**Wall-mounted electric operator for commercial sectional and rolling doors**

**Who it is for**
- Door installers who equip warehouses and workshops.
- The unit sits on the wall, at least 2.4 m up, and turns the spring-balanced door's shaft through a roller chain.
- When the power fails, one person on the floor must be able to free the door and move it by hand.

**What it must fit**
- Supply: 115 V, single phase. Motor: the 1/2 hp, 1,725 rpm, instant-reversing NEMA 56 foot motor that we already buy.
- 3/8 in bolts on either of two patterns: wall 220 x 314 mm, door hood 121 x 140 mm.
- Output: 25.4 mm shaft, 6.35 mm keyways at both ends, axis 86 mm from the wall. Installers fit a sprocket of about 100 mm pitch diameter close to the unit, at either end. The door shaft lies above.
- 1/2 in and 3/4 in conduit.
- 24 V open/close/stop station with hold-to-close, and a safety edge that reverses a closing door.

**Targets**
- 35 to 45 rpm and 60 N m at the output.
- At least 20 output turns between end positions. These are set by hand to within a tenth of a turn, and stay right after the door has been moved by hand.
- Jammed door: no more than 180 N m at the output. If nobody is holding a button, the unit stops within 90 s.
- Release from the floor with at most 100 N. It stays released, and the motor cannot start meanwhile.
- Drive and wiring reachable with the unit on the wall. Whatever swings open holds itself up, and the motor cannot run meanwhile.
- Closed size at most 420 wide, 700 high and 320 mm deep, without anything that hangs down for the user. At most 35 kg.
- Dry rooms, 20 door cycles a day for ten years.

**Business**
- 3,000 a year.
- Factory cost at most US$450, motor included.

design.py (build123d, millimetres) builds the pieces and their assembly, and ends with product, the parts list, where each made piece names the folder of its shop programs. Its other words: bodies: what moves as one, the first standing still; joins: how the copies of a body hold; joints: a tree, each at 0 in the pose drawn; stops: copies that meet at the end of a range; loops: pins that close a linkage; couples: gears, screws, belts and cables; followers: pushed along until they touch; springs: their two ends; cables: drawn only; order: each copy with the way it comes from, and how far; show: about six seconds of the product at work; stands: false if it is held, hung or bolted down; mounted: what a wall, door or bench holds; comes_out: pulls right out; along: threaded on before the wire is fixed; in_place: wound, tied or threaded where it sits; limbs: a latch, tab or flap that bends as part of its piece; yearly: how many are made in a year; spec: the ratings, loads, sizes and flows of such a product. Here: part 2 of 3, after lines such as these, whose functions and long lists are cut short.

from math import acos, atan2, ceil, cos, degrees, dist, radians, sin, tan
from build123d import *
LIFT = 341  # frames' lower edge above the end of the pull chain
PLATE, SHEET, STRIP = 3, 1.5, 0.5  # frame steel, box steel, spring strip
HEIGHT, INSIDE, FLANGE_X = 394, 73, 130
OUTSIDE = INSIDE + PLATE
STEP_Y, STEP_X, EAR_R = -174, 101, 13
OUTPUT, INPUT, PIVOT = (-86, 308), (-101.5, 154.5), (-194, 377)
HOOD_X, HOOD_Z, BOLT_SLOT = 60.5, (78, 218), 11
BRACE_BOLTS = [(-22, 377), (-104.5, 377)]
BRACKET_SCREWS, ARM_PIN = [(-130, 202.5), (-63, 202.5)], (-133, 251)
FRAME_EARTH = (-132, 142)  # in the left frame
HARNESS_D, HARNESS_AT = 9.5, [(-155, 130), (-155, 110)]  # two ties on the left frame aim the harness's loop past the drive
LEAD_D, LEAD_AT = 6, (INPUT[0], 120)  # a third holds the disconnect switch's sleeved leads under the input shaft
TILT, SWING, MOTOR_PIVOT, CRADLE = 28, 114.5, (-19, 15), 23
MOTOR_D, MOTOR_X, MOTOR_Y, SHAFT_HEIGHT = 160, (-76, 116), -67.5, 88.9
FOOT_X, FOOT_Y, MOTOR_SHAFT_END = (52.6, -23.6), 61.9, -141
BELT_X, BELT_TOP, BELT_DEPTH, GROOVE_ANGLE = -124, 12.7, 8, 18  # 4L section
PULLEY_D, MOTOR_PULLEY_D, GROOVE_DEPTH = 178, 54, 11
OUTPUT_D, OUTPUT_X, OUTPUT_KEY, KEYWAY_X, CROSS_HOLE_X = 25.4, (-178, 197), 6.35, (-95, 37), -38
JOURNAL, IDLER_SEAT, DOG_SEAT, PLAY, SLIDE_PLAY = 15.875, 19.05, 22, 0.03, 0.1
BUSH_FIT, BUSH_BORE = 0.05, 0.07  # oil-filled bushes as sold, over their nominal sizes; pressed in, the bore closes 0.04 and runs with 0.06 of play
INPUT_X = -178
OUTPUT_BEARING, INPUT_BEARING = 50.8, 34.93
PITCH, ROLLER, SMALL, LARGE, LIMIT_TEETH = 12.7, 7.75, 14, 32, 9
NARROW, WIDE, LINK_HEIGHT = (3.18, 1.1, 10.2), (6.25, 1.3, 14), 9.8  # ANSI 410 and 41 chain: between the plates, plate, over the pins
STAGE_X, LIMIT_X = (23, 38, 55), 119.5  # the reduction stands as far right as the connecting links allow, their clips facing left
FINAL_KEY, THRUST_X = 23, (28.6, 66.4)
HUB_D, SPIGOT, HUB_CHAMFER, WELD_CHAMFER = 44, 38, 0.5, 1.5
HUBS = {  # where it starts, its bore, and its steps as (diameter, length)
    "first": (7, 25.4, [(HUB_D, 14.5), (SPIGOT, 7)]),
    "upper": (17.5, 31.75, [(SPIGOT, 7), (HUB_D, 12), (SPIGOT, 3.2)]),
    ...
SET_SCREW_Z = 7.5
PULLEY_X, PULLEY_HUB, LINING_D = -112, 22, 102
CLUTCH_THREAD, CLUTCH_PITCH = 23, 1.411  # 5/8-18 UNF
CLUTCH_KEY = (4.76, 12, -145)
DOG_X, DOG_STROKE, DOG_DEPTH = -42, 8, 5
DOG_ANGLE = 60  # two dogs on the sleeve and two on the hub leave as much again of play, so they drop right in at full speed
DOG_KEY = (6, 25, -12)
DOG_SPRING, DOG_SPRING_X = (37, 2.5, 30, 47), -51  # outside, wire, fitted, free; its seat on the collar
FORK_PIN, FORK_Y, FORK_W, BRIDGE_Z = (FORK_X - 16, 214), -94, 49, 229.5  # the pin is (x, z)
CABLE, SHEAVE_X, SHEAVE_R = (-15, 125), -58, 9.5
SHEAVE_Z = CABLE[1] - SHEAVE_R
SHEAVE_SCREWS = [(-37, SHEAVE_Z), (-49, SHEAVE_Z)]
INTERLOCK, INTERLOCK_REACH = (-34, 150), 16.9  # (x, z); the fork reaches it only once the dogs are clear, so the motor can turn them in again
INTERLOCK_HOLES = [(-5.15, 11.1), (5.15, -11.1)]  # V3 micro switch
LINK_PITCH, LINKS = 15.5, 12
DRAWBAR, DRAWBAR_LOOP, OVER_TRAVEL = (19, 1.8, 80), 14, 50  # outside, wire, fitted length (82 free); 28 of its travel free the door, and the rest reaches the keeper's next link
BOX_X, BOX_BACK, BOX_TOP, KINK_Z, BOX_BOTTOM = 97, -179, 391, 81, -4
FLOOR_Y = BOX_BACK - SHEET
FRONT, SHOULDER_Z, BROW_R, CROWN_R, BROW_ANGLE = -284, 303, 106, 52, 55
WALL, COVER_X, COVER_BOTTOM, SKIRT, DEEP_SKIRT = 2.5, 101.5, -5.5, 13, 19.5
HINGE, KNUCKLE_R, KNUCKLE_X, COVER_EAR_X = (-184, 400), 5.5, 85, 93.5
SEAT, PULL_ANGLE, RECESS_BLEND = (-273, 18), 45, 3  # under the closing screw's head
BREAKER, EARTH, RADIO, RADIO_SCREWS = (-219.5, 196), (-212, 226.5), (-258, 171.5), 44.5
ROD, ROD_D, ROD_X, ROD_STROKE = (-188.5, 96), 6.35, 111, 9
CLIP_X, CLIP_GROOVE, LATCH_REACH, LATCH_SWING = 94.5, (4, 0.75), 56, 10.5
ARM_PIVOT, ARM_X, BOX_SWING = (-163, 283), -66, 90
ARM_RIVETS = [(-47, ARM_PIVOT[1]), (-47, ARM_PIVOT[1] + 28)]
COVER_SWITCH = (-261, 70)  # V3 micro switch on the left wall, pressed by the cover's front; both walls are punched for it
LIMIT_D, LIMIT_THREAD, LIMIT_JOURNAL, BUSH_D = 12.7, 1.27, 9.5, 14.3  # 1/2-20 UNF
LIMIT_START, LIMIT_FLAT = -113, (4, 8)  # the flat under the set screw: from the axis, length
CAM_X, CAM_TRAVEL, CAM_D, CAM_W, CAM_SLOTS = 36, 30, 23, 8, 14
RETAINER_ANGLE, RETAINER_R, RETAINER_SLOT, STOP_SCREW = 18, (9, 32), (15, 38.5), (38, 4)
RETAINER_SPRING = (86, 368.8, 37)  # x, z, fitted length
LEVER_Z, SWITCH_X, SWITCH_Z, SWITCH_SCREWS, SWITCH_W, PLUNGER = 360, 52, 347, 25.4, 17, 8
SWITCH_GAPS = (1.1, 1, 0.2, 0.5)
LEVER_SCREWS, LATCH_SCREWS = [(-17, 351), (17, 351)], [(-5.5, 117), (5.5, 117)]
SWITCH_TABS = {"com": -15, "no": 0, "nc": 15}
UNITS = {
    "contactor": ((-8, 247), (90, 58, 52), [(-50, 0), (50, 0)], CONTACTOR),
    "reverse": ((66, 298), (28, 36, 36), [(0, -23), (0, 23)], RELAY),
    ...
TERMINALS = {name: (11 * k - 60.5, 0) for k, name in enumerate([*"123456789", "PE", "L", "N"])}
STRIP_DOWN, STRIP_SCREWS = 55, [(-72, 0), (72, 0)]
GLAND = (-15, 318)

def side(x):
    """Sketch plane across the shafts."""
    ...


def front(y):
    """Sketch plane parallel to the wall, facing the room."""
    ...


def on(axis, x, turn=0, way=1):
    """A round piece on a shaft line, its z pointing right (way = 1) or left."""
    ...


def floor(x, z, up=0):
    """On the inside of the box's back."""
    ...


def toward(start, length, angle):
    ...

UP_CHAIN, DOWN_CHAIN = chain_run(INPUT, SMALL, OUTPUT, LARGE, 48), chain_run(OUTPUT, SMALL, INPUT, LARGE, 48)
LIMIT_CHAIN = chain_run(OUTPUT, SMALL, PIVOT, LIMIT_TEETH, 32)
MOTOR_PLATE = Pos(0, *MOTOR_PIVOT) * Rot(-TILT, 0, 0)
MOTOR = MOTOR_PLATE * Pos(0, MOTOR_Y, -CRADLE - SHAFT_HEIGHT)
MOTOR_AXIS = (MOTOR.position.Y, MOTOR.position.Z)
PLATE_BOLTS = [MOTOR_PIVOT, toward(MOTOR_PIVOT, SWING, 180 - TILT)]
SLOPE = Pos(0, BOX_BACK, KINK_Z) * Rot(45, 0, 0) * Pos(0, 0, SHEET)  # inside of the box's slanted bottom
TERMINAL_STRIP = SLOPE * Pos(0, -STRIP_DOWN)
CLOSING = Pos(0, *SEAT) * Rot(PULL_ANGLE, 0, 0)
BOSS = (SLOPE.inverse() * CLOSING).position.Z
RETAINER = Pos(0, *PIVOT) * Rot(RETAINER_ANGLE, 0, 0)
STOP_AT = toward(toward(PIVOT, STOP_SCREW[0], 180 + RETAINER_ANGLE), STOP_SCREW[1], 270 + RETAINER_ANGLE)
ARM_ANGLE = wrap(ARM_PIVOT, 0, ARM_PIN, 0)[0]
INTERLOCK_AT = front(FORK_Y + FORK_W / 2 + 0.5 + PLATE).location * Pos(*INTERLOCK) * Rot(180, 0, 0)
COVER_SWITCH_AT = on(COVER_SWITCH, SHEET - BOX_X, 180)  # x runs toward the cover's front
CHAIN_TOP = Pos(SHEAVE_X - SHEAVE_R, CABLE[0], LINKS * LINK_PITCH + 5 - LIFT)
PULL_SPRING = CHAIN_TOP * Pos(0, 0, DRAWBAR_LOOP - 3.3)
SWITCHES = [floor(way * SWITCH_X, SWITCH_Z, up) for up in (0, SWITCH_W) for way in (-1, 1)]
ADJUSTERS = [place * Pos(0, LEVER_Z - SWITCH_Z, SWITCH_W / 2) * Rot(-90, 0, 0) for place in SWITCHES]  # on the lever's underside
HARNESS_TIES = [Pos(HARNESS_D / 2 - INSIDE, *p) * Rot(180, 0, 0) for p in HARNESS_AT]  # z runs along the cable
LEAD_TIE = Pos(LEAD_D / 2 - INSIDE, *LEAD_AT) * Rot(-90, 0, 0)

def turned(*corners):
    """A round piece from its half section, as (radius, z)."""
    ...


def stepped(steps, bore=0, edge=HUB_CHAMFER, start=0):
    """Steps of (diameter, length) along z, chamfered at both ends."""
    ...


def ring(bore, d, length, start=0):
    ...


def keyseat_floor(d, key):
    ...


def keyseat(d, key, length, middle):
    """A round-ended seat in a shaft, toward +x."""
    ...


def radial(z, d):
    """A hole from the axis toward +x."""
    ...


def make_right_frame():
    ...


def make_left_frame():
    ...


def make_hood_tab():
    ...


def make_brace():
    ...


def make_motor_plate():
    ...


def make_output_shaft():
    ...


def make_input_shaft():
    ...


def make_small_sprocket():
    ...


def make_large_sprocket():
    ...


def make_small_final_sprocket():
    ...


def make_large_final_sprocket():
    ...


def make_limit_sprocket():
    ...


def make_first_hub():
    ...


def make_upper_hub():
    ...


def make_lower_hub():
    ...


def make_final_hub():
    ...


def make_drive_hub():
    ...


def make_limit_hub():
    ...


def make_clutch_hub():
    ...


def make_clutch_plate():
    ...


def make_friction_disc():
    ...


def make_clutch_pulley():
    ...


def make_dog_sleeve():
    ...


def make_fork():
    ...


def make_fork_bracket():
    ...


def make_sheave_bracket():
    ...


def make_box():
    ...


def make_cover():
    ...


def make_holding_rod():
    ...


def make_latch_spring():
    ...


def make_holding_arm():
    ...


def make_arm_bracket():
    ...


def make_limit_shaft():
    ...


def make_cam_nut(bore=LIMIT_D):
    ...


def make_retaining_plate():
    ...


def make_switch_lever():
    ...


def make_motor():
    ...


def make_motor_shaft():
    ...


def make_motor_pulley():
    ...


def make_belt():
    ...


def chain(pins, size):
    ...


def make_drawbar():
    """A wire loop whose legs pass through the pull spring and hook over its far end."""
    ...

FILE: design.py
def make_pull_chain():
    with BuildPart() as link:  # its upper end only: it hangs on down to a keeper on the wall
        with BuildLine() as path:
            FilletPolyline((-8.9, -3.4), (8.9, -3.4), (8.9, 3.4), (-8.9, 3.4), radius=3, close=True)
        with BuildSketch(side(0)):
            with Locations((3.4, 0)):
                Circle(1.2)
        sweep(path=path.wire())
    with BuildPart() as part:
        add([Pos(0, 0, -10 - k * LINK_PITCH) * Rot(0, 0, 90 * k) * Rot(0, 90, 0) * link.part for k in range(LINKS)])
    return part.part

def output_bearing():
    """Outer and inner ring; z = 0 is the frame's outer face."""
    r = OUTPUT_BEARING / 2
    return turned((16.5, -11), (r, -11), (r, 0), (27.5, 0), (27.5, 1.5), (16.5, 1.5)), ring(OUTPUT_D, 33, 18, -12)


def input_bearing():
    r = INPUT_BEARING / 2
    with BuildPart() as outer:
        add(ring(23, INPUT_BEARING, 10, -7.5))
        add(ring(INPUT_BEARING, 40, 1.2))
        with Locations((0, r + 1.5, 0)):  # gap of the snap ring
            Box(3, 2.8, 3, mode=Mode.SUBTRACT)
    return outer.part, ring(JOURNAL, 23, 11, -8)


def collar(bore, d, width, screw=6):
    with BuildPart() as part:
        add(stepped([(d, width)], bore, edge=0.8))
        add(radial(width / 2, screw), mode=Mode.SUBTRACT)
    return part.part


def key(width, length, d):
    """A round-ended key as it lies in its seat."""
    return keyseat(d, width, length, 0)


def square_key(length):
    """A square-ended key in the output shaft's keyway."""
    with BuildPart() as part:
        with Locations((keyseat_floor(OUTPUT_D, OUTPUT_KEY), 0)):
            Box(OUTPUT_KEY, OUTPUT_KEY, length, align=(Align.MIN, Align.CENTER, Align.CENTER))
    return part.part


def bush(bore, d, length):
    """Oil-filled bronze, with a lead-in at each end."""
    return stepped([(d + BUSH_FIT, length)], bore + BUSH_BORE, edge=0.4)


def make_pivot_bush():
    bore, r = (LIMIT_JOURNAL + BUSH_BORE) / 2, (BUSH_D + BUSH_FIT) / 2
    return turned((bore, -7.5), (r - 0.4, -7.5), (r, -7), (r, 0), (11, 0), (11, 2), (bore, 2))


def make_disc_springs():
    rise, t, inner, outer = 0.65, 1.25, 8.15, 15.75  # 0.9 when free: they press with 870 N, and the clutch slips at 11 N m, 13 once bedded in
    with BuildPart() as part:
        for k in range(7):
            low = k * 1.88
            a, b = (low, low + rise) if k % 2 else (low + rise, low)
            add(turned((inner, a), (inner + 0.5, a), (outer - 0.5, b), (outer, b), (outer, b + t), (outer - 0.5, b + t), (inner + 0.5, a + t), (inner, a + t)))
    return part.part


def nut(d, flats, height, insert=0):
    with BuildPart() as part:
        with BuildSketch():
            RegularPolygon(flats / 2, 6, major_radius=False)
        extrude(amount=height)
        add(stepped([(flats * 1.16, height)], d, edge=flats * 0.08), mode=Mode.INTERSECT)
        if insert:
            add(turned((d / 2, height), (flats * 0.47, height), (flats * 0.4, height + insert), (d / 2, height + insert)))
    return part.part


def toothed_nut(d, flats, height):
    """A nut with its captive lock washer."""
    return ring(d + 0.2, flats * 1.2, 0.6) + Pos(0, 0, 0.6) * nut(d, flats, height)


def hex_bolt(d, length, flats, head, slot=0):
    with BuildPart() as part:
        add(nut(0, flats, head))
        add(ring(0, d, length, -length))
        if slot:
            with Locations((0, 0, head)):
                Box(2 * flats, slot, head, mode=Mode.SUBTRACT)
    return part.part


def pan_screw(d, length, head_d, head, point=0.4):
    with BuildPart() as part:
        add(turned((0, -length), (d / 2 - min(point, 0.4 * d), -length), (d / 2, point - length), (d / 2, 0), (head_d / 2, 0), (head_d / 2, head, head / 2), (0, head)))
        with Locations((0, 0, head)):
            Box(head_d / 2, d / 5, head, mode=Mode.SUBTRACT)
            Box(d / 5, head_d / 2, head, mode=Mode.SUBTRACT)
    return part.part


def set_screw(d, length):
    with BuildPart() as part:
        add(turned((0, -length), (d / 2 - 0.6, -length), (d / 2, 0.6 - length), (d / 2, 0), (0, 0)))
        with BuildSketch():
            RegularPolygon(d / 4, 6, major_radius=False)
        extrude(amount=-0.4 * length, mode=Mode.SUBTRACT)
    return part.part


def make_carriage_bolt():
    with BuildPart() as part:
        add(turned((0, -20), (3.2, -20), (4, -19.2), (4, 0), (9.5, 0), (9.5, 1), (6, 4.2, 8), (0, 4.2)))
        Box(8, 8, 2.8, align=(Align.CENTER, Align.CENTER, Align.MAX))
    return part.part


def make_clip():
    with BuildPart() as part:
        add(ring(4, 9, 0.7))
        with Locations((-4, 0)):
            Box(8, 3.4, 2, mode=Mode.SUBTRACT)
    return part.part


def unit(size, screws, terminals, plunger=0):
    """A piece of switchgear: its case, mounting feet, and terminals on top."""
    with BuildPart() as part:
        with BuildSketch():
            RectangleRounded(*size[:2], 1.5)
        extrude(amount=size[2])
        with BuildSketch():
            for x, y in screws:
                with Locations((x / 2, y if abs(x) > abs(y) else y / 2)):
                    RectangleRounded(abs(x) + 9, 9 if abs(x) > abs(y) else abs(y) + 9, 2)
            with Locations(*screws):
                Circle(2, mode=Mode.SUBTRACT)
        extrude(amount=2)
        with Locations(*[(*p, size[2]) for p in terminals.values()]):
            Cylinder(2.5, 4)
        if plunger:
            Cylinder(plunger / 2, 32, mode=Mode.SUBTRACT)
    return part.part


def make_terminal_strip():
    with BuildPart() as part:
        add(unit((134, 22, 9), STRIP_SCREWS, TERMINALS))
        with Locations((0, 0, 12)), GridLocations(11, 0, len(TERMINALS) + 1, 1):  # barriers
            Box(1.5, 18, 8)
    return part.part


def make_radio_strip():
    with BuildPart() as part:
        Box(23, 54, 1.5, align=(Align.CENTER, Align.CENTER, Align.MIN))
        with GridLocations(0, RADIO_SCREWS, 1, 2):
            Cylinder(1.9, 4, mode=Mode.SUBTRACT)
        with GridLocations(0, 12.7, 1, 3):
            Box(8, 8, 5)
            with Locations((0, 0, -4)):
                Box(4, 1, 8)
            with Locations((8, 2, 1.5)):
                Box(8, 2, 2)
            with Locations((0, 0, 4.5)):
                add(pan_screw(3, 2.5, 6.5, 2))
    return part.part


def make_breaker():
    with BuildPart() as part:
        Box(16, 30, 30, align=(Align.CENTER, Align.CENTER, Align.MAX))
        add(turned((0, 0), (5.5, 0), (5.5, 9), (3, 9), (3, 14, 1), (0, 14)))
        with Locations((0, 0, -32)), GridLocations(0, 16, 1, 2):
            Box(6.3, 0.8, 8)
    return part.part


def make_limit_switch():
    with BuildPart() as part:
        with Locations((0, -4, SWITCH_W / 2)):
            Box(49, 17, SWITCH_W)
            with Locations(*[(x, -10) for x in SWITCH_TABS.values()]):
                Box(0.8, 7, 6.3)
            with Locations((0, 8.5, 0)):
                Cylinder(2.5, 14, rotation=(90, 0, 0), mode=Mode.SUBTRACT)
        with GridLocations(SWITCH_SCREWS, 0, 2, 1):
            Cylinder(2.15, 2 * SWITCH_W, mode=Mode.SUBTRACT)
    return part.part


def make_interlock_switch():
    with BuildPart() as part:
        with Locations((0, 0, 5)):
            Box(16, 28, 10)
            with Locations((-10, 0, 0)), GridLocations(0, 14, 1, 2):
                Box(7, 0.5, 4.8)
            with Locations((8, 3, 0)):
                Cylinder(2, 18, rotation=(0, 90, 0), mode=Mode.SUBTRACT)
        with Locations(*INTERLOCK_HOLES):
            Cylinder(1.6, 20, mode=Mode.SUBTRACT)
    return part.part


def make_earth_lug():
    with BuildPart() as part:
        with BuildSketch():
            with Locations((-5, 0)):
                SlotCenterToCenter(10, 9)
            Circle(2.6, mode=Mode.SUBTRACT)
        extrude(amount=1)
        with Locations((-12, 0, 4)):
            Box(8, 8, 8)
    return part.part


def cable_tie(d):
    """Drawn tight round a cable along z, through two holes of the frame that lies toward -x."""
    band, width, web, reach = 1.2, 3.6, 5.9, d / 2 + PLATE
    with BuildPart() as part:
        with BuildSketch():
            for grow, mode in (band, Mode.ADD), (0, Mode.SUBTRACT):
                Circle(d / 2 + grow, mode=mode)
                Rectangle(reach + grow, web + 2 * grow, align=(Align.MAX, Align.CENTER), mode=mode)
        extrude(amount=width / 2, both=True)
        with Locations((-reach, 0)):  # ratchet head
            Box(4.5, 5, 6, align=(Align.MAX, Align.CENTER, Align.CENTER))
    return part.part


BOTH = (1, -1)
THROUGH_BOLTS = [(on(p, way * (INSIDE - PLATE), way=way), 2 * PLATE) for way in BOTH for p in BRACE_BOLTS]
THROUGH_BOLTS += [(on(p, way * INSIDE, -TILT, way), 2 * PLATE) for way in BOTH for p in PLATE_BOLTS]
THROUGH_BOLTS += [(MOTOR * Pos(x, y, SHAFT_HEIGHT + PLATE) * Rot(180, 0, 0), 2 * PLATE) for x in FOOT_X for y in (-FOOT_Y, FOOT_Y)]
COLLARS = [on(OUTPUT, way * 82, 90, way) for way in BOTH] + [on(OUTPUT, HUBS["upper"][0] - 0.2, 90, -1)]
INPUT_COLLARS = [on(INPUT, way * 79, 180, way) for way in BOTH]
SPRING_COLLAR, LIMIT_COLLAR = on(INPUT, DOG_SPRING_X, 180, -1), on(PIVOT, -HUBS["limit"][0], 90, -1)
OUTWARD = Rot(0, 90, 0)
ON_KEY = Pos(keyseat_floor(OUTPUT_D, OUTPUT_KEY) + OUTPUT_KEY + 6, 0, SET_SCREW_Z) * OUTWARD

if __name__ == "__main__":
    small, large = make_small_sprocket(), make_large_sprocket()
    output_outer, output_inner = output_bearing()
    input_outer, input_inner = input_bearing()
    drawbar, thin_nut = make_drawbar(), nut(3, 5.5, 1.5)
    bolt, m8, m6_lock, m6_set = make_carriage_bolt(), nut(8, 13, 6.8), nut(6, 10, 5.2, 1.8), set_screw(6, 6)
    tapping, m4, m5, m5_nut = pan_screw(3.5, 6.5, 6.6, 2.9, 2.8), toothed_nut(4, 7, 3.2), hex_bolt(5, 12, 8, 3.5, 1.2), toothed_nut(5, 8, 4.7)

    relay, switch, cam = unit(*UNITS["run"][1:]), make_limit_switch(), make_cam_nut()
    clutch = on(INPUT, PULLEY_X, 180, -1)
    assembly = Compound(children=[
        make_right_frame(),  # Right frame-1
        make_left_frame(),  # Left frame-1
        *[front(-PLATE / 2).location * Pos(way * HOOD_X, z) * Rot(0, 0, 90 - 90 * way) * make_hood_tab() for way in BOTH for z in HOOD_Z],  # Hood tab
        make_brace(),  # Brace-1
        MOTOR_PLATE * make_motor_plate(),  # Motor plate-1
        *[place * Rot(180, 0, 0) * bolt for place, _ in THROUGH_BOLTS],  # Carriage bolt
        *[place * Pos(0, 0, grip) * ring(8.4, 18.6, 1.6) for place, grip in THROUGH_BOLTS],  # Washer
        *[place * Pos(0, 0, grip + 1.6) * ring(8.2, 14.8, 2) for place, grip in THROUGH_BOLTS],  # Lock washer
        *[place * Pos(0, 0, grip + 3.6) * m8 for place, grip in THROUGH_BOLTS],  # Nut
        MOTOR * make_motor(),  # Motor-1
        on(MOTOR_AXIS, 0) * make_motor_shaft(),  # Motor shaft-1
        on(MOTOR_AXIS, BELT_X + 7) * key(CLUTCH_KEY[0], 30, JOURNAL),  # Motor key-1
        on(MOTOR_AXIS, BELT_X, way=-1) * make_motor_pulley(),  # Motor pulley-1
        on((0, 0), BELT_X) * make_belt(),  # Belt-1
        on(INPUT, 0, 180) * make_input_shaft(),  # Input shaft-1
        *[on(INPUT, way * OUTSIDE, way=way) * input_outer for way in BOTH],  # Input bearing
        *[on(INPUT, way * OUTSIDE, way=way) * input_inner for way in BOTH],  # Input bearing ring
        *[place * collar(JOURNAL, 28.6, 13) for place in INPUT_COLLARS],  # Input collar
        *[on(INPUT, x, way=-1) * ring(16.7, 33, 3.4) for x in (-92, PULLEY_X + 3.4)],  # Clutch washer

        on(INPUT, -95.4, way=-1) * make_disc_springs(),  # Disc springs-1
        clutch * make_clutch_pulley(),  # Clutch pulley-1
        clutch * Pos(0, 0, 1.5) * bush(JOURNAL, IDLER_SEAT, 19),  # Pulley bush-1
        clutch * Pos(0, 0, PULLEY_HUB) * make_friction_disc(),  # Friction disc-1
        on(INPUT, HUBS["clutch"][0], 180, -1) * make_clutch_plate(),  # Clutch plate-1
        on(INPUT, HUBS["clutch"][0], 180, -1) * make_clutch_hub(),  # Clutch hub-1
        on(INPUT, CLUTCH_KEY[2], 180) * key(*CLUTCH_KEY[:2], JOURNAL),  # Clutch key-1
        on(INPUT, INPUT_X + CLUTCH_THREAD, way=-1) * nut(JOURNAL, 24, 14.8, 4.8),  # Clutch nut-1
        on(INPUT, DOG_KEY[2], 180) * key(*DOG_KEY[:2], DOG_SEAT),  # Dog key-1
        on(INPUT, DOG_X, 180) * make_dog_sleeve(),  # Dog sleeve-1
        on(INPUT, DOG_SPRING_X) * ring(DOG_SPRING[0] - 2 * DOG_SPRING[1], DOG_SPRING[0], DOG_SPRING[2]),  # Dog spring-1
        SPRING_COLLAR * collar(22.2, 38.1, 14.3),  # Spring collar-1
        on(INPUT, HUBS["first"][0], DOG_ANGLE) * make_first_hub(),  # First hub-1
        on(INPUT, HUBS["first"][0] + DOG_DEPTH + 0.5) * bush(IDLER_SEAT, HUBS["first"][1], 15.9),  # First bush-1
        on(INPUT, HUBS["lower"][0]) * make_lower_hub(),  # Lower hub-1
        on(INPUT, HUBS["lower"][0] + 0.6) * bush(IDLER_SEAT, HUBS["lower"][1], 34.9),  # Lower bush-1
        *[on(INPUT, x) * ring(19.2, 31.8, 1.5) for x in THRUST_X],  # Thrust washer
        on(OUTPUT, 0, 180) * make_output_shaft(),  # Output shaft-1
        *[on(OUTPUT, way * OUTSIDE, way=way) * output_outer for way in BOTH],  # Output bearing
        *[on(OUTPUT, way * OUTSIDE, way=way) * output_inner for way in BOTH],  # Output bearing ring
        *[place * collar(OUTPUT_D, 38, 11) for place in COLLARS],  # Output collar
        on(OUTPUT, HUBS["upper"][0]) * make_upper_hub(),  # Upper hub-1
        on(OUTPUT, HUBS["upper"][0]) * bush(OUTPUT_D, HUBS["upper"][1], 22.2),  # Upper bush-1
        on(OUTPUT, HUBS["final"][0], 180) * make_final_hub(),  # Final hub-1
        on(OUTPUT, HUBS["final"][0] + 0.25 + FINAL_KEY / 2, 180) * square_key(FINAL_KEY),  # Final key-1
        on(OUTPUT, HUBS["drive"][0], 180) * make_drive_hub(),  # Drive hub-1
        on(OUTPUT, 121, 180) * square_key(38),  # Drive key-1
        on(INPUT, STAGE_X[0], UP_CHAIN[1]) * small,  # Small sprocket-1
        on(OUTPUT, STAGE_X[0], UP_CHAIN[2]) * large,  # Large sprocket-1
        on(OUTPUT, STAGE_X[1], DOWN_CHAIN[1]) * small,  # Small sprocket-2
        on(INPUT, STAGE_X[1], DOWN_CHAIN[2]) * large,  # Large sprocket-2
        on(INPUT, STAGE_X[2], UP_CHAIN[1]) * make_small_final_sprocket(),  # Small final sprocket-1
        on(OUTPUT, STAGE_X[2], UP_CHAIN[2]) * make_large_final_sprocket(),  # Large final sprocket-1
        on(OUTPUT, LIMIT_X, LIMIT_CHAIN[1]) * small,  # Small sprocket-3
        on(PIVOT, LIMIT_X, LIMIT_CHAIN[2]) * make_limit_sprocket(),  # Limit sprocket-1
        on((0, 0), STAGE_X[0]) * chain(UP_CHAIN[0], NARROW),  # First chain-1
        on((0, 0), STAGE_X[1]) * chain(DOWN_CHAIN[0], NARROW),  # Second chain-1
        on((0, 0), STAGE_X[2]) * chain(UP_CHAIN[0], WIDE),  # Final chain-1
        on((0, 0), LIMIT_X) * chain(LIMIT_CHAIN[0], NARROW),  # Limit chain-1
        *[place * Pos(OUTPUT_D / 2 + 6, 0, 5.5) * OUTWARD * m6_set for place in COLLARS],  # Set screw
        *[place * Pos(JOURNAL / 2 + 6, 0, 6.5) * OUTWARD * m6_set for place in INPUT_COLLARS],  # Set screw
        SPRING_COLLAR * Pos((DOG_SEAT - SLIDE_PLAY) / 2 + 6, 0, 7.15) * OUTWARD * m6_set,  # Set screw-6
        on(OUTPUT, HUBS["drive"][0], 180) * ON_KEY * m6_set,  # Set screw-7
        on(MOTOR_AXIS, BELT_X + 15) * Pos(keyseat_floor(JOURNAL, CLUTCH_KEY[0]) + CLUTCH_KEY[0] + 6, 0) * OUTWARD * m6_set,  # Set screw-8
        on(OUTPUT, HUBS["final"][0], 180) * ON_KEY * m6_set,  # Set screw-9
        make_fork(),  # Fork-1
        make_fork_bracket(),  # Fork bracket-1
        front(FORK_Y - FORK_W / 2 - 3.5).location * Pos(*FORK_PIN) * hex_bolt(6, 65, 10, 4),  # Fork bolt-1
        front(FORK_Y + FORK_W / 2 + 3.5).location * Pos(*FORK_PIN) * Rot(180, 0, 0) * m6_lock,  # Lock nut-1
        *[on(p, OUTSIDE) * m5 for p in BRACKET_SCREWS],  # Bracket screw
        *[on(p, -OUTSIDE, way=-1) * m5 for p in (*SHEAVE_SCREWS, FRAME_EARTH)],  # Bracket screw
        *[on(p, INSIDE - PLATE, way=-1) * m5_nut for p in BRACKET_SCREWS],  # Bracket nut
        *[on(p, PLATE - INSIDE) * m5_nut for p in SHEAVE_SCREWS],  # Bracket nut
        on(FRAME_EARTH, 1 - INSIDE) * m5_nut,  # Bracket nut-5
        INTERLOCK_AT * make_interlock_switch(),  # Disconnect switch-1
        INTERLOCK_AT * Pos(INTERLOCK_REACH, 3, 5) * OUTWARD * ring(0, 3.9, 13, -13),  # Disconnect plunger-1
        *[INTERLOCK_AT * Pos(*p, 10) * pan_screw(3, 14, 5.6, 2.4) for p in INTERLOCK_HOLES],  # Interlock screw
        make_sheave_bracket(),  # Sheave bracket-1
        front(CABLE[0]).location * Pos(SHEAVE_X, SHEAVE_Z) * turned((2.6, -4.7), (11.5, -4.7), (11.5, -2.5), (SHEAVE_R - 1, -1), (SHEAVE_R - 1, 1), (11.5, 2.5), (11.5, 4.7), (2.6, 4.7)),  # Sheave-1
        front(CABLE[0] + 5).location * Pos(SHEAVE_X, SHEAVE_Z) * Rot(180, 0, 0) * hex_bolt(5, 20, 8, 3.5),  # Sheave bolt-1
        front(CABLE[0] - 5 - PLATE).location * Pos(SHEAVE_X, SHEAVE_Z) * nut(5, 8, 4.7),  # Sheave nut-1
        PULL_SPRING * ring(DRAWBAR[0] - 2 * DRAWBAR[1], DRAWBAR[0], DRAWBAR[2]),  # Pull spring-1
        PULL_SPRING * Pos(0, 0, DRAWBAR[2]) * Rot(180, 0, 90) * drawbar,  # Drawbar-1
        PULL_SPRING * drawbar,  # Drawbar-2
        CHAIN_TOP * make_pull_chain(),  # Pull chain-1
        make_box(),  # Box-1
        make_cover(),  # Cover-1
        *[on(HINGE, way * BOX_X, way=way) * Pos(0, 0, 0.2) * pan_screw(3.5, 22, 6.6, 2.9, 2.8) for way in BOTH],  # Hinge screw
        CLOSING * pan_screw(4, 25, 8, 3.1),  # Closing screw-1
        CLOSING * ring(4, 8, 0.5, -12),  # Screw clip-1
        CLOSING * Pos(0, 0, -BOSS - SHEET) * Rot(180, 0, 0) * turned((2, -0.9), (2.7, -0.9), (2.7, 0), (3.95, 0), (3.95, 2), (2, 2)),  # Clinch nut-1
        *[on(PIVOT, way * STEP_X, way=way) * make_pivot_bush() for way in BOTH],  # Pivot bush
        on(PIVOT, BOX_X) * ring(15, 21, 1),  # Pivot shim-1
        on(PIVOT, -BOX_X, way=-1) * ring(15, 21, 1),  # Pivot wave washer-1
        on(PIVOT, 0, 90) * make_limit_shaft(),  # Limit shaft-1
        on(PIVOT, HUBS["limit"][0], 90) * make_limit_hub(),  # Limit hub-1
        LIMIT_COLLAR * collar(LIMIT_JOURNAL, 19, 9.5, 5),  # Limit collar-1
        on(PIVOT, HUBS["limit"][0], 90) * Pos(LIMIT_FLAT[0] + 6, 0, SET_SCREW_Z) * OUTWARD * set_screw(5, 6),  # Hub set screw-1
        LIMIT_COLLAR * Pos(LIMIT_JOURNAL / 2 + 5, 0, 4.75) * OUTWARD * set_screw(5, 5),  # Small set screw-1
        *[on(PIVOT, way * CAM_X, 180 + RETAINER_ANGLE) * cam for way in (-1, 1)],  # Cam nut
        RETAINER * make_retaining_plate(),  # Retaining plate-1
        *[floor(way * RETAINER_SPRING[0], RETAINER_SPRING[1]) * ring(4, 5, RETAINER_SPRING[2]) for way in BOTH],  # Plate spring
        *[on(STOP_AT, way * BOX_X, way=way) * pan_screw(4.2, 9.5, 8, 3.5, 3.4) for way in BOTH],  # Stop screw
        make_switch_lever(),  # Switch lever-1
        *[floor(*p, STRIP) * pan_screw(4, 8, 8, 3.1) for p in LEVER_SCREWS],  # Lever screw
        *[floor(*p, -SHEET) * Rot(180, 0, 0) * m4 for p in LEVER_SCREWS],  # Small nut
        *[place * switch for place in SWITCHES],  # Limit switch
        *[place * Pos(0, PLUNGER, SWITCH_W / 2) * Rot(90, 0, 0) * ring(0, 4.9, 7.8) for place in SWITCHES],  # Limit plunger
        *[place * Pos(0, 0, SWITCH_Z + PLUNGER + gap + 8 - LEVER_Z) * set_screw(3, 8) for place, gap in zip(ADJUSTERS, SWITCH_GAPS)],  # Adjusting screw
        *[place * Pos(0, 0, z) * thin_nut for z in (-1.5, STRIP) for place in ADJUSTERS],  # Adjusting nut
        *[place * Pos(way * SWITCH_SCREWS / 2, 0, SWITCH_W) * pan_screw(4, 40, 8, 3.1) for place in SWITCHES[2:] for way in BOTH],  # Switch screw
        *[place * Pos(way * SWITCH_SCREWS / 2, 0, -SHEET) * Rot(180, 0, 90) * m4 for place in SWITCHES[:2] for way in BOTH],  # Small nut
        on(ROD, 0) * make_holding_rod(),  # Holding rod-1
        *[on(ROD, way * CLIP_X, 90, way) * make_clip() for way in BOTH],  # Rod clip
        make_latch_spring(),  # Latch spring-1
        on(ARM_PIVOT, ARM_X, ARM_ANGLE) * make_holding_arm(),  # Holding arm-1
        make_arm_bracket(),  # Arm bracket-1
        *[floor(*p) * turned((0, 2.4), (3.5, 1.2), (3.5, 0), (2, 0), (2, -4.5), (3.5, -4.5), (3.5, -5.7), (0, -6.9)) for p in ARM_RIVETS],  # Rivet
        on(ARM_PIVOT, ARM_X - 0.2, way=-1) * hex_bolt(6, 16, 10, 4),  # Arm pivot bolt-1
        on(ARM_PIVOT, ARM_X + 2 * PLATE + 0.3) * m6_lock,  # Lock nut-2
        on(ARM_PIN, -OUTSIDE, way=-1) * hex_bolt(6, 25, 10, 4),  # Arm bolt-1
        on(ARM_PIN, -INSIDE) * nut(6, 10, 5.2),  # Arm nut-1
        *[on(ARM_PIN, x) * ring(6.4, 12, 1.6) for x in (ARM_X - 1.8, ARM_X + PLATE + 0.2)],  # Arm washer
        on(ARM_PIN, ARM_X + PLATE + 1.8) * m6_lock,  # Lock nut-3
        floor(*UNITS["contactor"][0]) * unit(*UNITS["contactor"][1:]),  # Contactor-1
        floor(*UNITS["reverse"][0]) * relay,  # Reversing relay-1
        floor(*UNITS["run"][0]) * relay,  # Run relay-1
        floor(*UNITS["edge"][0]) * relay,  # Edge relay-1
        floor(*UNITS["transformer"][0]) * unit(*UNITS["transformer"][1:]),  # Transformer-1
        floor(*UNITS["fuse"][0]) * unit(*UNITS["fuse"][1:]),  # Fuse-1
        floor(*UNITS["door"][0]) * unit(*UNITS["door"][1:], plunger=6),  # Box switch-1
        floor(*UNITS["door"][0], FLOOR_Y - STEP_Y + PLATE) * ring(0, 5.9, 12),  # Box plunger-1
        TERMINAL_STRIP * make_terminal_strip(),  # Terminal strip-1
        on(RADIO, BOX_X) * make_radio_strip(),  # Radio strip-1
        *[floor(*middle, 2) * Pos(p) * tapping for middle, _, screws, _ in UNITS.values() for p in screws],  # Tapping screw
        *[TERMINAL_STRIP * Pos(*p, 2) * tapping for p in STRIP_SCREWS],  # Tapping screw
        *[floor(*p, STRIP) * tapping for p in LATCH_SCREWS],  # Tapping screw
        *[on(RADIO, BOX_X + 1.5) * Pos(0, way * RADIO_SCREWS / 2) * tapping for way in BOTH],  # Tapping screw
        on(BREAKER, SHEET - BOX_X, way=-1) * make_breaker(),  # Breaker-1
        on(BREAKER, -BOX_X, way=-1) * nut(11, 14, 2.5),  # Breaker nut-1
        COVER_SWITCH_AT * (make_interlock_switch() + Pos(COVER_SWITCH[0] - FRONT - WALL, 3, 5) * OUTWARD * ring(0, 4.2, 22, -22)),  # Cover switch-1
        *[COVER_SWITCH_AT * Pos(*p, 10) * pan_screw(3, 14, 5.6, 2.4) for p in INTERLOCK_HOLES],  # Interlock screw
        *[COVER_SWITCH_AT * Pos(*p, -SHEET) * Rot(180, 0, 0) * nut(3, 5.5, 2.4) for p in INTERLOCK_HOLES],  # Switch nut
        on(EARTH, BOX_X) * pan_screw(4, 10, 8, 3.1),  # Earth screw-1
        on(EARTH, BOX_X - SHEET, way=-1) * make_earth_lug(),  # Earth lug-1
        on(FRAME_EARTH, -INSIDE, 90) * make_earth_lug(),  # Earth lug-2
        on(EARTH, BOX_X - SHEET - 1, way=-1) * m4,  # Small nut-7
        floor(*GLAND, -SHEET) * Rot(180, 0, 0) * turned((5, -8), (8, -8), (8, 0), (10.6, 0), (10.6, 20), (7.6, 25), (5, 25)),  # Gland-1
        floor(*GLAND) * nut(16, 22, 5),  # Gland nut-1
        *[place * cable_tie(HARNESS_D) for place in HARNESS_TIES],  # Harness tie
        LEAD_TIE * cable_tie(LEAD_D),  # Lead tie-1
    ]).move(Pos(0, 0, LIFT))


# ---- The product

def at(x, y, z):
    return [x, y, z + LIFT]


def spot(place, *offset):
    return at(*(place * Pos(*offset)).position)

def heading(place, *way):
    return list((place * Pos(*way)).position - place.position)


def copies(name, *numbers):
    """copies("Nut", 1, 4) is Nut-1 to Nut-4."""
    return [f"{name}-{k}" for k in range(numbers[0], numbers[-1] + 1)]


def one(names):
    """Copies from a list of names; a name without a number is the first copy."""
    return [name if name[-1].isdigit() else name + "-1" for name in names.split(", ")]


def put(names, way=None, travel=30):
    return {"put": one(names) if isinstance(names, str) else names, **({"from": way, "travel": travel} if way else {})}


def group(name, *steps):
    return {"group": name, "steps": list(steps)}


def bolted(first, last, way):
    return [put(copies(name, first, last), way, 20) for name in ("Washer", "Lock washer", "Nut")]


def hinge(name, line, parent="frame", **more):
    return {"name": name, "type": "hinge", "on": parent, "moves": name, "at": at(0, *line), "axis": RIGHT, **more}


def slide(name, parent, point, way, stroke, **more):
    return {"name": name, "type": "slide", "on": parent, "moves": name, "at": point, "axis": way, "range": stroke, **more}


def thread(male, d, pitch, start, end):
    return {"male": male, "d": d, "pitch": pitch, "from": start, "to": end}


def set_thread(d, z, bore, outside):
    return [thread(False, d, {5: 0.8, 6: 1}[d], [outside / 2, 0, z], [bore / 2, 0, z])]


def made(name, material, finish, **more):
    return {name: {"folder": name.lower().replace(" ", "_"), "material": material, "finish": finish, **more}}


def bought(name, finish="zinc steel", material="steel", **more):
    return {"bought": name, "finish": finish, "material": material, **more}


RIGHT, LEFT, BACK, FORE, UP, DOWN = [1, 0, 0], [-1, 0, 0], [0, 1, 0], [0, -1, 0], [0, 0, 1], [0, 0, -1]
SLANT, UNDER = heading(CLOSING, 0, 0, 1), heading(MOTOR, 0, 0, -1)
MILD, WELDABLE, GALVANISED, HARD_STRIP = "mild steel S235", "structural steel S355", "galvanised steel DX51D", "stainless spring steel 301"
BRONZE = {"finish": "bronze", "material": "sintered bronze"}
SWITCHGEAR = {"finish": "black plastic", "material": "PA6-GF30 V0"}
MOTOR_NAME = "instant-reversing capacitor-start motor NEMA 56, 115 V 373 W 1725 rpm"
BELT_RATIO = (MOTOR_PULLEY_D - 5) / (PULLEY_D - 5)  # on the belt's cords
REDUCTION = (LARGE / SMALL) ** 3 / BELT_RATIO
DOOR_TRAVEL = round(CAM_TRAVEL / LIMIT_THREAD * LIMIT_TEETH / SMALL * REDUCTION) * 360  # of the motor, from the middle to either limit
OUTPUT_TORQUE = 70  # N m at 41 rpm
FORK_SWING, PULL_STROKE, COVER_SWING, SCREW_OUT = 7.7, 12, 195, 4320

# Wiring. The installer brings in the supply (L, N, PE), stop (2-3), open (3-4), close (3-5) and safety edge (3-6)
# Close must be held down; with the wire of close13 moved from terminal 5 to 7 it latches. The run relay breaks both latches after 60 s, when a slipping clutch's lining may be at about its 250 °C limit
# The edge relay cuts the reversal after 60 s as well, and keeps it cut until the safety edge is let go
# Each terminal is a body, and a place whose z is the way its wire leaves
PINS = {f"{name}.{pin}": ("box", floor(*middle, size[2] + 2) * Pos(p)) for name, (middle, size, _, pins) in UNITS.items() for pin, p in pins.items()}
PINS |= {f"strip.{pin}": ("box", TERMINAL_STRIP * Pos(*p, 11)) for pin, p in TERMINALS.items()}
PINS |= {f"{name}.{pin}": ("box", place * Pos(x, -17.5, SWITCH_W / 2) * Rot(90, 0, 0))
         for name, place in zip(("open", "close", "advopen", "advclose"), SWITCHES) for pin, x in SWITCH_TABS.items()}

PINS |= {f"radio.{7 + k}": ("box", on(RADIO, BOX_X - 8, way=-1) * Pos(0, 12.7 * (k - 1))) for k in range(3)}
PINS |= {f"breaker.{pin}": ("box", on(BREAKER, SHEET - BOX_X + 36) * Pos(0, y)) for pin, y in (("a", -8), ("b", 8))}
PINS["earth.a"] = ("box", on(EARTH, BOX_X - SHEET - 8, way=-1) * Pos(-12, 0))
PINS |= {f"cover.{pin}": ("box", COVER_SWITCH_AT * Pos(-12, y, 7.4)) for pin, y in (("a", -7), ("b", 7))}
OUTSIDE_PINS = {f"motor.{k}": MOTOR * Pos(-45, -MOTOR_D / 2 - 6) * Rot(90, 0, 0) * Rot(0, 0, 72 * k) * Pos(4, 0) for k in range(5)}
OUTSIDE_PINS |= {f"disconnect.{pin}": INTERLOCK_AT * Pos(-13.5, y, 5) * Rot(0, -90, 0) for pin, y in (("a", -7), ("b", 7))}
OUTSIDE_PINS["frame.earth"] = on(FRAME_EARTH, 8 - INSIDE, 90) * Pos(-12, 0)
WIRES = {  # colour: runs of terminals
    "black": ["strip.L breaker.a", "breaker.b contactor.open1 contactor.open3 contactor.close1 contactor.close5", "breaker.b transformer.live",
              "contactor.open2 contactor.close2 run.a", "contactor.open4 contactor.close4", "contactor.open6 contactor.close6", "contactor.open2 motor.0"],
    "white": ["strip.N transformer.neutral contactor.open5 contactor.close3 run.b", "contactor.open5 motor.1"],
    "blue": ["contactor.open4 motor.2", "radio.8 strip.8 advopen.com"],
    "red": ["contactor.open6 motor.3", "advopen.no strip.5 reverse.com run.nc2", "strip.5 contactor.close13", "contactor.close14 run.com2", "reverse.nc contactor.closeA1", "contactor.closeA2 close.com"],
    "green": ["strip.PE earth.a", "earth.a motor.4", "earth.a frame.earth"],
    "purple": ["transformer.hot fuse.a", "fuse.b disconnect.a", "door.a disconnect.b", "door.b cover.a", "cover.b strip.1 strip.2", "radio.7 strip.7 strip.3 contactor.open13 reverse.com2"],
    "grey": ["strip.4 contactor.openA1 run.nc", "contactor.open14 run.com", "reverse.no2 edge.com", "edge.nc contactor.openA1", "contactor.openA2 open.com"],
    "orange": ["strip.6 advclose.com", "advopen.nc advclose.nc reverse.a edge.a"],
    "brown": ["radio.9 strip.9 transformer.common reverse.b edge.b close.nc open.nc"],
}


def wire(colour, start, end):
    """From terminal to terminal in front of the switchgear, or out through the gland."""
    def leave(place, way=1):
        return spot(place, 0, 0, 0), heading(place, 0, 0, way)

    def lane(place):
        x, _, z = spot(place, 0, 0, 12)
        return "box", [x, FLOOR_Y - 72, z]

    first = PINS[start][1]
    through = [("box", *leave(first)), lane(first)]
    if end in PINS:
        through += [lane(PINS[end][1]), ("box", *leave(PINS[end][1], -1))]
    else:  # these cores share one sheath from the gland to the ties; its free loop, 240 long, lets the box swing
        k = list(OUTSIDE_PINS).index(end)
        lay = Rot(0, 0, 360 * k / len(OUTSIDE_PINS))
        core = floor(*GLAND) * lay * Pos(3.2, 0)
        x, _, z = spot(core, 0, 0, 0)
        through += [lane(core), ("box", spot(core, 0, 0, 10), BACK), ("box", spot(core, 0, 0, -28), BACK)]
        through += [("frame", *leave(tie * lay * Pos(3.2, 0))) for tie in HARNESS_TIES]
        if end.startswith("motor"):
            through.append(("frame", [x - 30, -174 + (z - LIFT - GLAND[1]), LIFT + 72], heading(SLOPE, 0, -1, 0)))
        if end.startswith("disconnect"):
            through.append(("frame", *leave(LEAD_TIE * Pos(0, 1.1 if end.endswith("a") else -1.1))))
        through.append(("frame", *leave(OUTSIDE_PINS[end], -1)))
    return {"d": 2.2, "finish": colour + " plastic", "through": through}


product = {
    "name": "Jackshaft door operator",
    "yearly": 3000,
    "stands": False,
    "mounted": one("Right frame, Left frame"),
    "pieces": {
        **{k: v for name in ("Right frame", "Left frame", "Hood tab", "Brace", "Motor plate", "Fork", "Holding arm", "Arm bracket", "Fork bracket", "Sheave bracket", "Holding rod")
           for k, v in made(name, MILD, "zinc steel").items()},
        **{k: v for name in ("Small sprocket", "Large sprocket", "Small final sprocket", "Large final sprocket", "Limit sprocket", "Clutch plate",
                             "First hub", "Upper hub", "Lower hub", "Clutch hub") for k, v in made(name, WELDABLE, "blackened steel").items()},
        **{k: v for name in ("Final hub", "Drive hub") for k, v in made(name, WELDABLE, "blackened steel", threads=set_thread(6, SET_SCREW_Z, OUTPUT_D + OUTPUT_KEY, HUB_D)).items()},
        **made("Limit hub", WELDABLE, "blackened steel", threads=set_thread(5, SET_SCREW_Z, LIMIT_JOURNAL, 22)),
        **made("Output shaft", "steel C45", "steel"),
        **made("Input shaft", "steel C45", "steel", threads=[thread(True, JOURNAL - PLAY, CLUTCH_PITCH, [0, 0, INPUT_X], [0, 0, INPUT_X + CLUTCH_THREAD])]),
        **made("Dog sleeve", "steel C45", "blackened steel"),
        **made("Limit shaft", "free-cutting steel 11SMnPb30", "zinc steel", threads=[thread(True, LIMIT_D, LIMIT_THREAD, [0, 0, -74], [0, 0, 74])]),
        **made("Cam nut", "acetal (POM)", "white plastic", threads=[thread(False, LIMIT_D, LIMIT_THREAD, [0, 0, -7], [0, 0, 7])]),
        **made("Clutch pulley", "aluminium A380", "aluminium"),
        **made("Friction disc", "bakelite", "brown plastic"),
        **made("Box", GALVANISED, "zinc steel"),
        **made("Retaining plate", GALVANISED, "zinc steel"),
        **made("Cover", "PC-ABS V0", "light grey plastic"),
        **made("Switch lever", HARD_STRIP, "stainless steel", flexible=True),
        **made("Latch spring", HARD_STRIP, "stainless steel", flexible=True),
        **made("Dog spring", "spring steel", "steel"),
        **made("Plate spring", "spring steel", "steel"),
        "Motor": bought(MOTOR_NAME, "dark grey paint", grams=10000),
        "Motor shaft": bought(MOTOR_NAME, "steel"),
        **dict.fromkeys(("Output bearing", "Output bearing ring"), bought("flanged ball bearing 1 x 2 in", "steel")),
        **dict.fromkeys(("Input bearing", "Input bearing ring"), bought("ball bearing with snap ring 5/8 x 1-3/8 in", "steel")),
        "Motor pulley": bought("V-belt pulley 2-1/8 in, bore 5/8 in", "zinc", "zinc", threads=set_thread(6, -15, JOURNAL + CLUTCH_KEY[0], 32.4)),
        "Belt": bought("V-belt 4L315", "black rubber", "rubber CR"),
        **dict.fromkeys(("First chain", "Second chain"), bought("roller chain ANSI 410, 48 links", "blackened steel")),
        "Final chain": bought("roller chain ANSI 41, 48 links", "blackened steel"),
        "Limit chain": bought("roller chain ANSI 410, 32 links", "steel"),
        "Pull chain": bought("link chain 2.4 mm"),
        **dict.fromkeys(("Pull spring", "Drawbar"), bought("drawbar spring 19 x 80, 1.5 N/mm from 3 N, travel 50", material="spring steel")),
        "Sheave": bought("cable sheave 23 x 9, bore 5", "white plastic", "PA6"),
        "Output collar": bought("set collar 1 x 1-1/2 x 7/16 in", threads=set_thread(6, 5.5, OUTPUT_D, 38)),
        "Input collar": bought("set collar 5/8 in", threads=set_thread(6, 6.5, JOURNAL, 28.6)),
        "Spring collar": bought("set collar 7/8 in", threads=set_thread(6, 7.15, 22.2, 38.1)),
        "Limit collar": bought("set collar 3/8 in", threads=set_thread(5, 4.75, LIMIT_JOURNAL, 19)),
        "Pulley bush": bought("oil-filled bush 5/8 x 3/4 x 3/4 in", **BRONZE),
        "First bush": bought("oil-filled bush 3/4 x 1 x 5/8 in", **BRONZE),
        "Lower bush": bought("oil-filled bush 3/4 x 1 x 1-3/8 in", **BRONZE),
        "Upper bush": bought("oil-filled bush 1 x 1-1/4 x 7/8 in", **BRONZE),
        "Pivot bush": bought("oil-filled flanged bush 3/8 x 9/16 in", **BRONZE),
        "Pivot shim": bought("shim washer DIN 988, 15 x 21 x 1", "steel"),
        "Pivot wave washer": bought("wave washer 15 x 21, 2 high when free", "steel", "spring steel"),
        "Thrust washer": bought("oil-filled thrust washer 3/4 x 1-1/4 in", **BRONZE),
        "Motor key": bought("parallel key 3/16 in x 30", "steel"),
        "Clutch key": bought("parallel key 3/16 in x 12", "steel"),
        "Dog key": bought("parallel key 6 x 6 x 25", "steel"),
        "Final key": bought("square key 1/4 in x 23", "steel"),
        "Drive key": bought("square key 1/4 in x 38", "steel"),
        "Disc springs": bought("stack of 7 disc springs 31.5 x 16.3 x 1.25", "blackened steel", "spring steel"),
        "Clutch washer": bought("hardened washer 5/8 in"),
        "Clutch nut": bought("nylon-insert nut 5/8-18 UNF", threads=[thread(False, JOURNAL - PLAY, CLUTCH_PITCH, [0, 0, 0], [0, 0, 14.8])]),
        "Carriage bolt": bought("short-neck carriage bolt M8 x 20", threads=[thread(True, 8, 1.25, [0, 0, -3], [0, 0, -20])]),
        "Washer": bought("plain washer 5/16 in"),
        "Lock washer": bought("spring lock washer M8"),
        "Screw clip": bought("push-on retaining clip 4 x 8", material="spring steel"),
        "Bracket screw": bought("slotted hexagon screw M5 x 12", threads=[thread(True, 5, 0.8, [0, 0, 0], [0, 0, -12])]),
        "Bracket nut": bought("nut M5 with toothed washer", threads=[thread(False, 5, 0.8, [0, 0, 0.6], [0, 0, 5.3])]),
        "Small nut": bought("nut M4 with toothed washer", threads=[thread(False, 4, 0.7, [0, 0, 0.6], [0, 0, 3.8])]),
        "Gland nut": bought("gland lock nut M16 x 1.5", "grey plastic", "PA6", threads=[thread(False, 16, 1.5, [0, 0, 0], [0, 0, 5])]),
        **{name: {"bought": size} for name, size in {
            "Nut": "ISO4032 M8", "Arm nut": "ISO4032 M6", "Sheave nut": "ISO4032 M5",
            "Lock nut": "ISO7040 M6", "Arm washer": "ISO7089 M6", "Clinch nut": "CLINCH M4",
            "Set screw": "ISO4026 M6x6", "Small set screw": "ISO4026 M5x5", "Hub set screw": "ISO4026 M5x6",  # all go in with thread-locking compound
            "Adjusting screw": "ISO4026 M3x8", "Adjusting nut": "ISO4035 M3", "Switch nut": "ISO4032 M3",
            "Fork bolt": "ISO4017 M6x65", "Arm bolt": "ISO4017 M6x25", "Arm pivot bolt": "ISO4017 M6x16", "Sheave bolt": "ISO4017 M5x20",
            "Interlock screw": "ISO7045 M3x14", "Switch screw": "ISO7045 M4x40", "Lever screw": "ISO7045 M4x8", "Earth screw": "ISO7045 M4x10",
            "Closing screw": "ISO7045 M4x25", "Tapping screw": "TAPPING 3.5x6.5", "Hinge screw": "TAPPING 3.5x22", "Stop screw": "TAPPING 4.2x9.5",
            "Rod clip": "DIN6799 4", "Rivet": "RIVET 4x4.5", "Gland": "GLAND M16"}.items()},
        "Contactor": bought("reversing contactor with mechanical and electrical interlock, 3 poles 16 A, coils 24 V", "grey plastic", "PA6-GF30 V0", grams=400),
        "Reversing relay": bought("relay, coil 24 V, 2 changeover contacts 10 A", **SWITCHGEAR, grams=60),
        "Run relay": bought("on-delay timer relay 60 s, coil 115 V, 2 changeover contacts 10 A", **SWITCHGEAR, grams=60),
        "Edge relay": bought("on-delay timer relay 60 s, coil 24 V, 2 changeover contacts 10 A", **SWITCHGEAR, grams=60),
        "Transformer": bought("transformer 115 V to 24 V 40 VA", "dark grey paint", grams=750),
        "Fuse": bought("fuse holder with 2 A fuse", **SWITCHGEAR),
        "Breaker": bought("overload circuit breaker 115 V 10 A", **SWITCHGEAR, threads=[thread(True, 11, 1, [0, 0, 0], [0, 0, 9])]),
        "Breaker nut": bought("panel nut M11 x 1", threads=[thread(False, 11, 1, [0, 0, 0], [0, 0, 2.5])]),
        "Terminal strip": bought("barrier terminal strip, 12 poles 20 A", **SWITCHGEAR),
        "Radio strip": bought("screw terminal board, 3 poles 24 V", "brown plastic", "bakelite"),
        "Earth lug": bought("earth lug", "copper", "copper"),
        "Harness tie": bought("cable tie 140 x 3.6", "black plastic", "PA6"),
        "Lead tie": bought("cable tie 100 x 3.6", "black plastic", "PA6"),
        **dict.fromkeys(("Limit switch", "Limit plunger"), bought("snap-action limit switch, changeover 15 A", **SWITCHGEAR)),
        **dict.fromkeys(("Disconnect switch", "Disconnect plunger"), bought("micro switch V3 5 A with roller lever", **SWITCHGEAR)),
        "Cover switch": bought("micro switch V3 5 A with long roller lever", **SWITCHGEAR),  # drawn pressed, as under the closed cover
        **dict.fromkeys(("Box switch", "Box plunger"), bought("plunger door switch 5 A", **SWITCHGEAR)),
    },
    "bodies": {
        "frame": one("Right frame, Left frame"),
        "motor": one("Motor shaft, Motor key, Motor pulley, Set screw-8"),
        "input": one("Input shaft, Disc springs, Clutch pulley, Pulley bush, Friction disc, Clutch plate, Clutch hub, Clutch key, Clutch nut, Dog key, Dog spring, Spring collar")
        + copies("Thrust washer", 1, 2) + copies("Input bearing ring", 1, 2) + copies("Input collar", 1, 2) + copies("Clutch washer", 1, 2) + copies("Set screw", 4, 6),
        "dog": one("Dog sleeve"),
        "first": one("First hub, First bush, Small sprocket-1"),
        "upper": one("Upper hub, Upper bush, Large sprocket-1, Small sprocket-2"),
        "lower": one("Lower hub, Lower bush, Large sprocket-2, Small final sprocket"),
        "output": one("Output shaft, Final hub, Final key, Large final sprocket, Drive hub, Drive key, Small sprocket-3, Set screw-7, Set screw-9")
        + copies("Output bearing ring", 1, 2) + copies("Output collar", 1, 3) + copies("Set screw", 1, 3),
        "limit": one("Limit shaft, Limit hub, Limit sprocket, Limit collar, Hub set screw, Small set screw"),
        "fork": one("Fork"),
        "pull": one("Drawbar-1, Pull spring"),
        "chain": one("Drawbar-2, Pull chain"),
        "disconnect switch": one("Disconnect plunger"),
        "box": one("Box, Clinch nut, Switch lever, Latch spring, Holding rod, Arm bracket, Arm pivot bolt, Lock nut-2, Contactor, Transformer, Fuse, Box switch, Terminal strip, "
                   "Reversing relay, Run relay, Edge relay, Cover switch, Radio strip, Breaker, Breaker nut, Earth screw, Earth lug, Gland, Gland nut")
        + [copy for name in ("Plate spring", "Stop screw", "Rod clip", "Rivet", "Lever screw") for copy in copies(name, 1, 2)]
        + copies("Limit switch", 1, 4) + copies("Switch screw", 1, 4) + copies("Small nut", 1, 7) + copies("Tapping screw", 1, 20)
        + copies("Adjusting screw", 1, 4) + copies("Adjusting nut", 1, 8) + copies("Interlock screw", 3, 4) + copies("Switch nut", 1, 2),
        "box switch": one("Box plunger"),
        "open cam": one("Cam nut-1"),
        "close cam": one("Cam nut-2"),
        "open switch": one("Limit plunger-1"),
        "close switch": one("Limit plunger-2"),
        "open advance": one("Limit plunger-3"),
        "close advance": one("Limit plunger-4"),
        "retainer": one("Retaining plate"),
        "arm": one("Holding arm"),
        "cover": one("Cover, Hinge screw-1, Hinge screw-2"),
        "screw": one("Closing screw, Screw clip"),
    },
    "joins": [
        *[[*one(pair), "weld"] for pair in ("Small sprocket-1, First hub", "Large sprocket-1, Upper hub", "Small sprocket-2, Upper hub", "Large sprocket-2, Lower hub", "Small final sprocket, Lower hub",
                                            "Large final sprocket, Final hub", "Small sprocket-3, Drive hub", "Limit sprocket, Limit hub", "Clutch plate, Clutch hub")],  # MIG, all round
        *[[f"Hood tab-{k + 1}", f"{name} frame-1", "weld"] for k, name in enumerate(("Right", "Right", "Left", "Left"))],
        *[[*one(pair), "press"] for pair in ("First bush, First hub", "Upper bush, Upper hub", "Lower bush, Lower hub", "Pulley bush, Clutch pulley",
                                             "Pivot bush-1, Right frame", "Pivot bush-2, Left frame")],
        [*one("Clinch nut, Box"), "press"],  # the sheet flows into the nut's undercut
        [*one("Holding rod, Latch spring"), "clamp"], [*one("Screw clip, Closing screw"), "clamp"],
        [*one("Pull chain, Drawbar-2"), "linked"],
        *[[tie, "Left frame-1", "tie"] for tie in one("Harness tie-1, Harness tie-2, Lead tie")],
    ],
    # The motor plate swings up 4.7 degrees to fit the belt and down 14 to take it up, and its four nuts then clamp it; it stands clamped
    "joints": [
        hinge("motor", MOTOR_AXIS, range=[-DOOR_TRAVEL, DOOR_TRAVEL]),
        hinge("input", INPUT), hinge("first", INPUT), hinge("lower", INPUT), hinge("upper", OUTPUT), hinge("output", OUTPUT), hinge("limit", PIVOT),
        slide("dog", "input", at(0, *INPUT), LEFT, [0, DOG_STROKE]),
        {"name": "fork", "type": "hinge", "on": "frame", "moves": "fork", "at": at(FORK_PIN[0], FORK_Y, FORK_PIN[1]), "axis": BACK, "range": [0, FORK_SWING]},
        {"name": "pull", "type": "cord", "on": "frame", "moves": "pull", "at": at(SHEAVE_X - SHEAVE_R, CABLE[0], SHEAVE_Z), "axis": DOWN, "range": [0, PULL_STROKE]},
        slide("chain", "pull", spot(PULL_SPRING, 0, 0, 0), DOWN, [0, OVER_TRAVEL]),  # stays pulled when hooked in the wall's keeper
        slide("disconnect switch", "frame", spot(INTERLOCK_AT, 8, 3, 5), LEFT, [0, 4]),
        hinge("box", PIVOT, axis=LEFT, range=[0, BOX_SWING], after={"latch": LATCH_SWING}, holds_by=one("Holding arm, Arm bolt")),
        slide("box switch", "box", spot(floor(*UNITS["door"][0]), 0, 0, 0), BACK, [-3, 4]),
        # With the retaining plate pulled out, each cam nut also turns by hand to any place on the thread
        slide("open cam", "box", at(-CAM_X, *PIVOT), RIGHT, [-CAM_TRAVEL, CAM_TRAVEL]),
        slide("close cam", "box", at(CAM_X, *PIVOT), RIGHT, [-CAM_TRAVEL, CAM_TRAVEL]),
        *[slide(name, "box", spot(place, 0, 4.5, SWITCH_W / 2), DOWN, [0, 2.5]) for name, place in zip(("open switch", "close switch", "open advance", "close advance"), SWITCHES)],
        slide("retainer", "box", spot(RETAINER, 0, -20, 0), heading(RETAINER, 0, -1, 0), [0, 3.6]),
        hinge("arm", ARM_PIVOT, "box"),
        hinge("cover", HINGE, "box", axis=LEFT, range=[0, COVER_SWING], after={"screw": SCREW_OUT}, holds_by="hand"),  # fully open, it stays past top centre by its weight
        {"name": "screw", "type": "screw", "on": "box", "moves": "screw", "at": at(0, *SEAT), "axis": SLANT, "pitch": 0.7, "range": [0, SCREW_OUT], "comes_out": True},
    ],
    "limbs": [{"name": name, "of": "Switch lever-1", "box": [[min(14 * way, 80 * way), -215, 355], [max(14 * way, 80 * way), -182, 370]], "at": at(14 * way, PIVOT[0], LEVER_Z),
               "axis": [0, way, 0], "range": [0, 4.5], "with": [f"Adjusting screw-{k}", f"Adjusting screw-{k + 2}", *[f"Adjusting nut-{n}" for n in range(k, 9, 2)]]}
              for name, way, k in (("open lever", -1, 1), ("close lever", 1, 2))]
    + [{"name": "latch", "of": "Latch spring-1", "box": [[-12, FLOOR_Y - LATCH_REACH + 3, ROD[1] - 6], [12, FLOOR_Y, ROD[1] + 6]], "at": at(0, FLOOR_Y - LATCH_REACH + 3, ROD[1] - ROD_D / 2),
        "axis": LEFT, "range": [0, LATCH_SWING], "with": one("Holding rod, Rod clip-1, Rod clip-2")}],
    "loops": [{"between": ["arm", "frame"], "type": "slot", "at": at(ARM_X, *ARM_PIN), "axis": RIGHT, "along": [0, *toward((0, 0), 1, ARM_ANGLE)]}],  # at the slot's end the arm drops 6 onto its notch
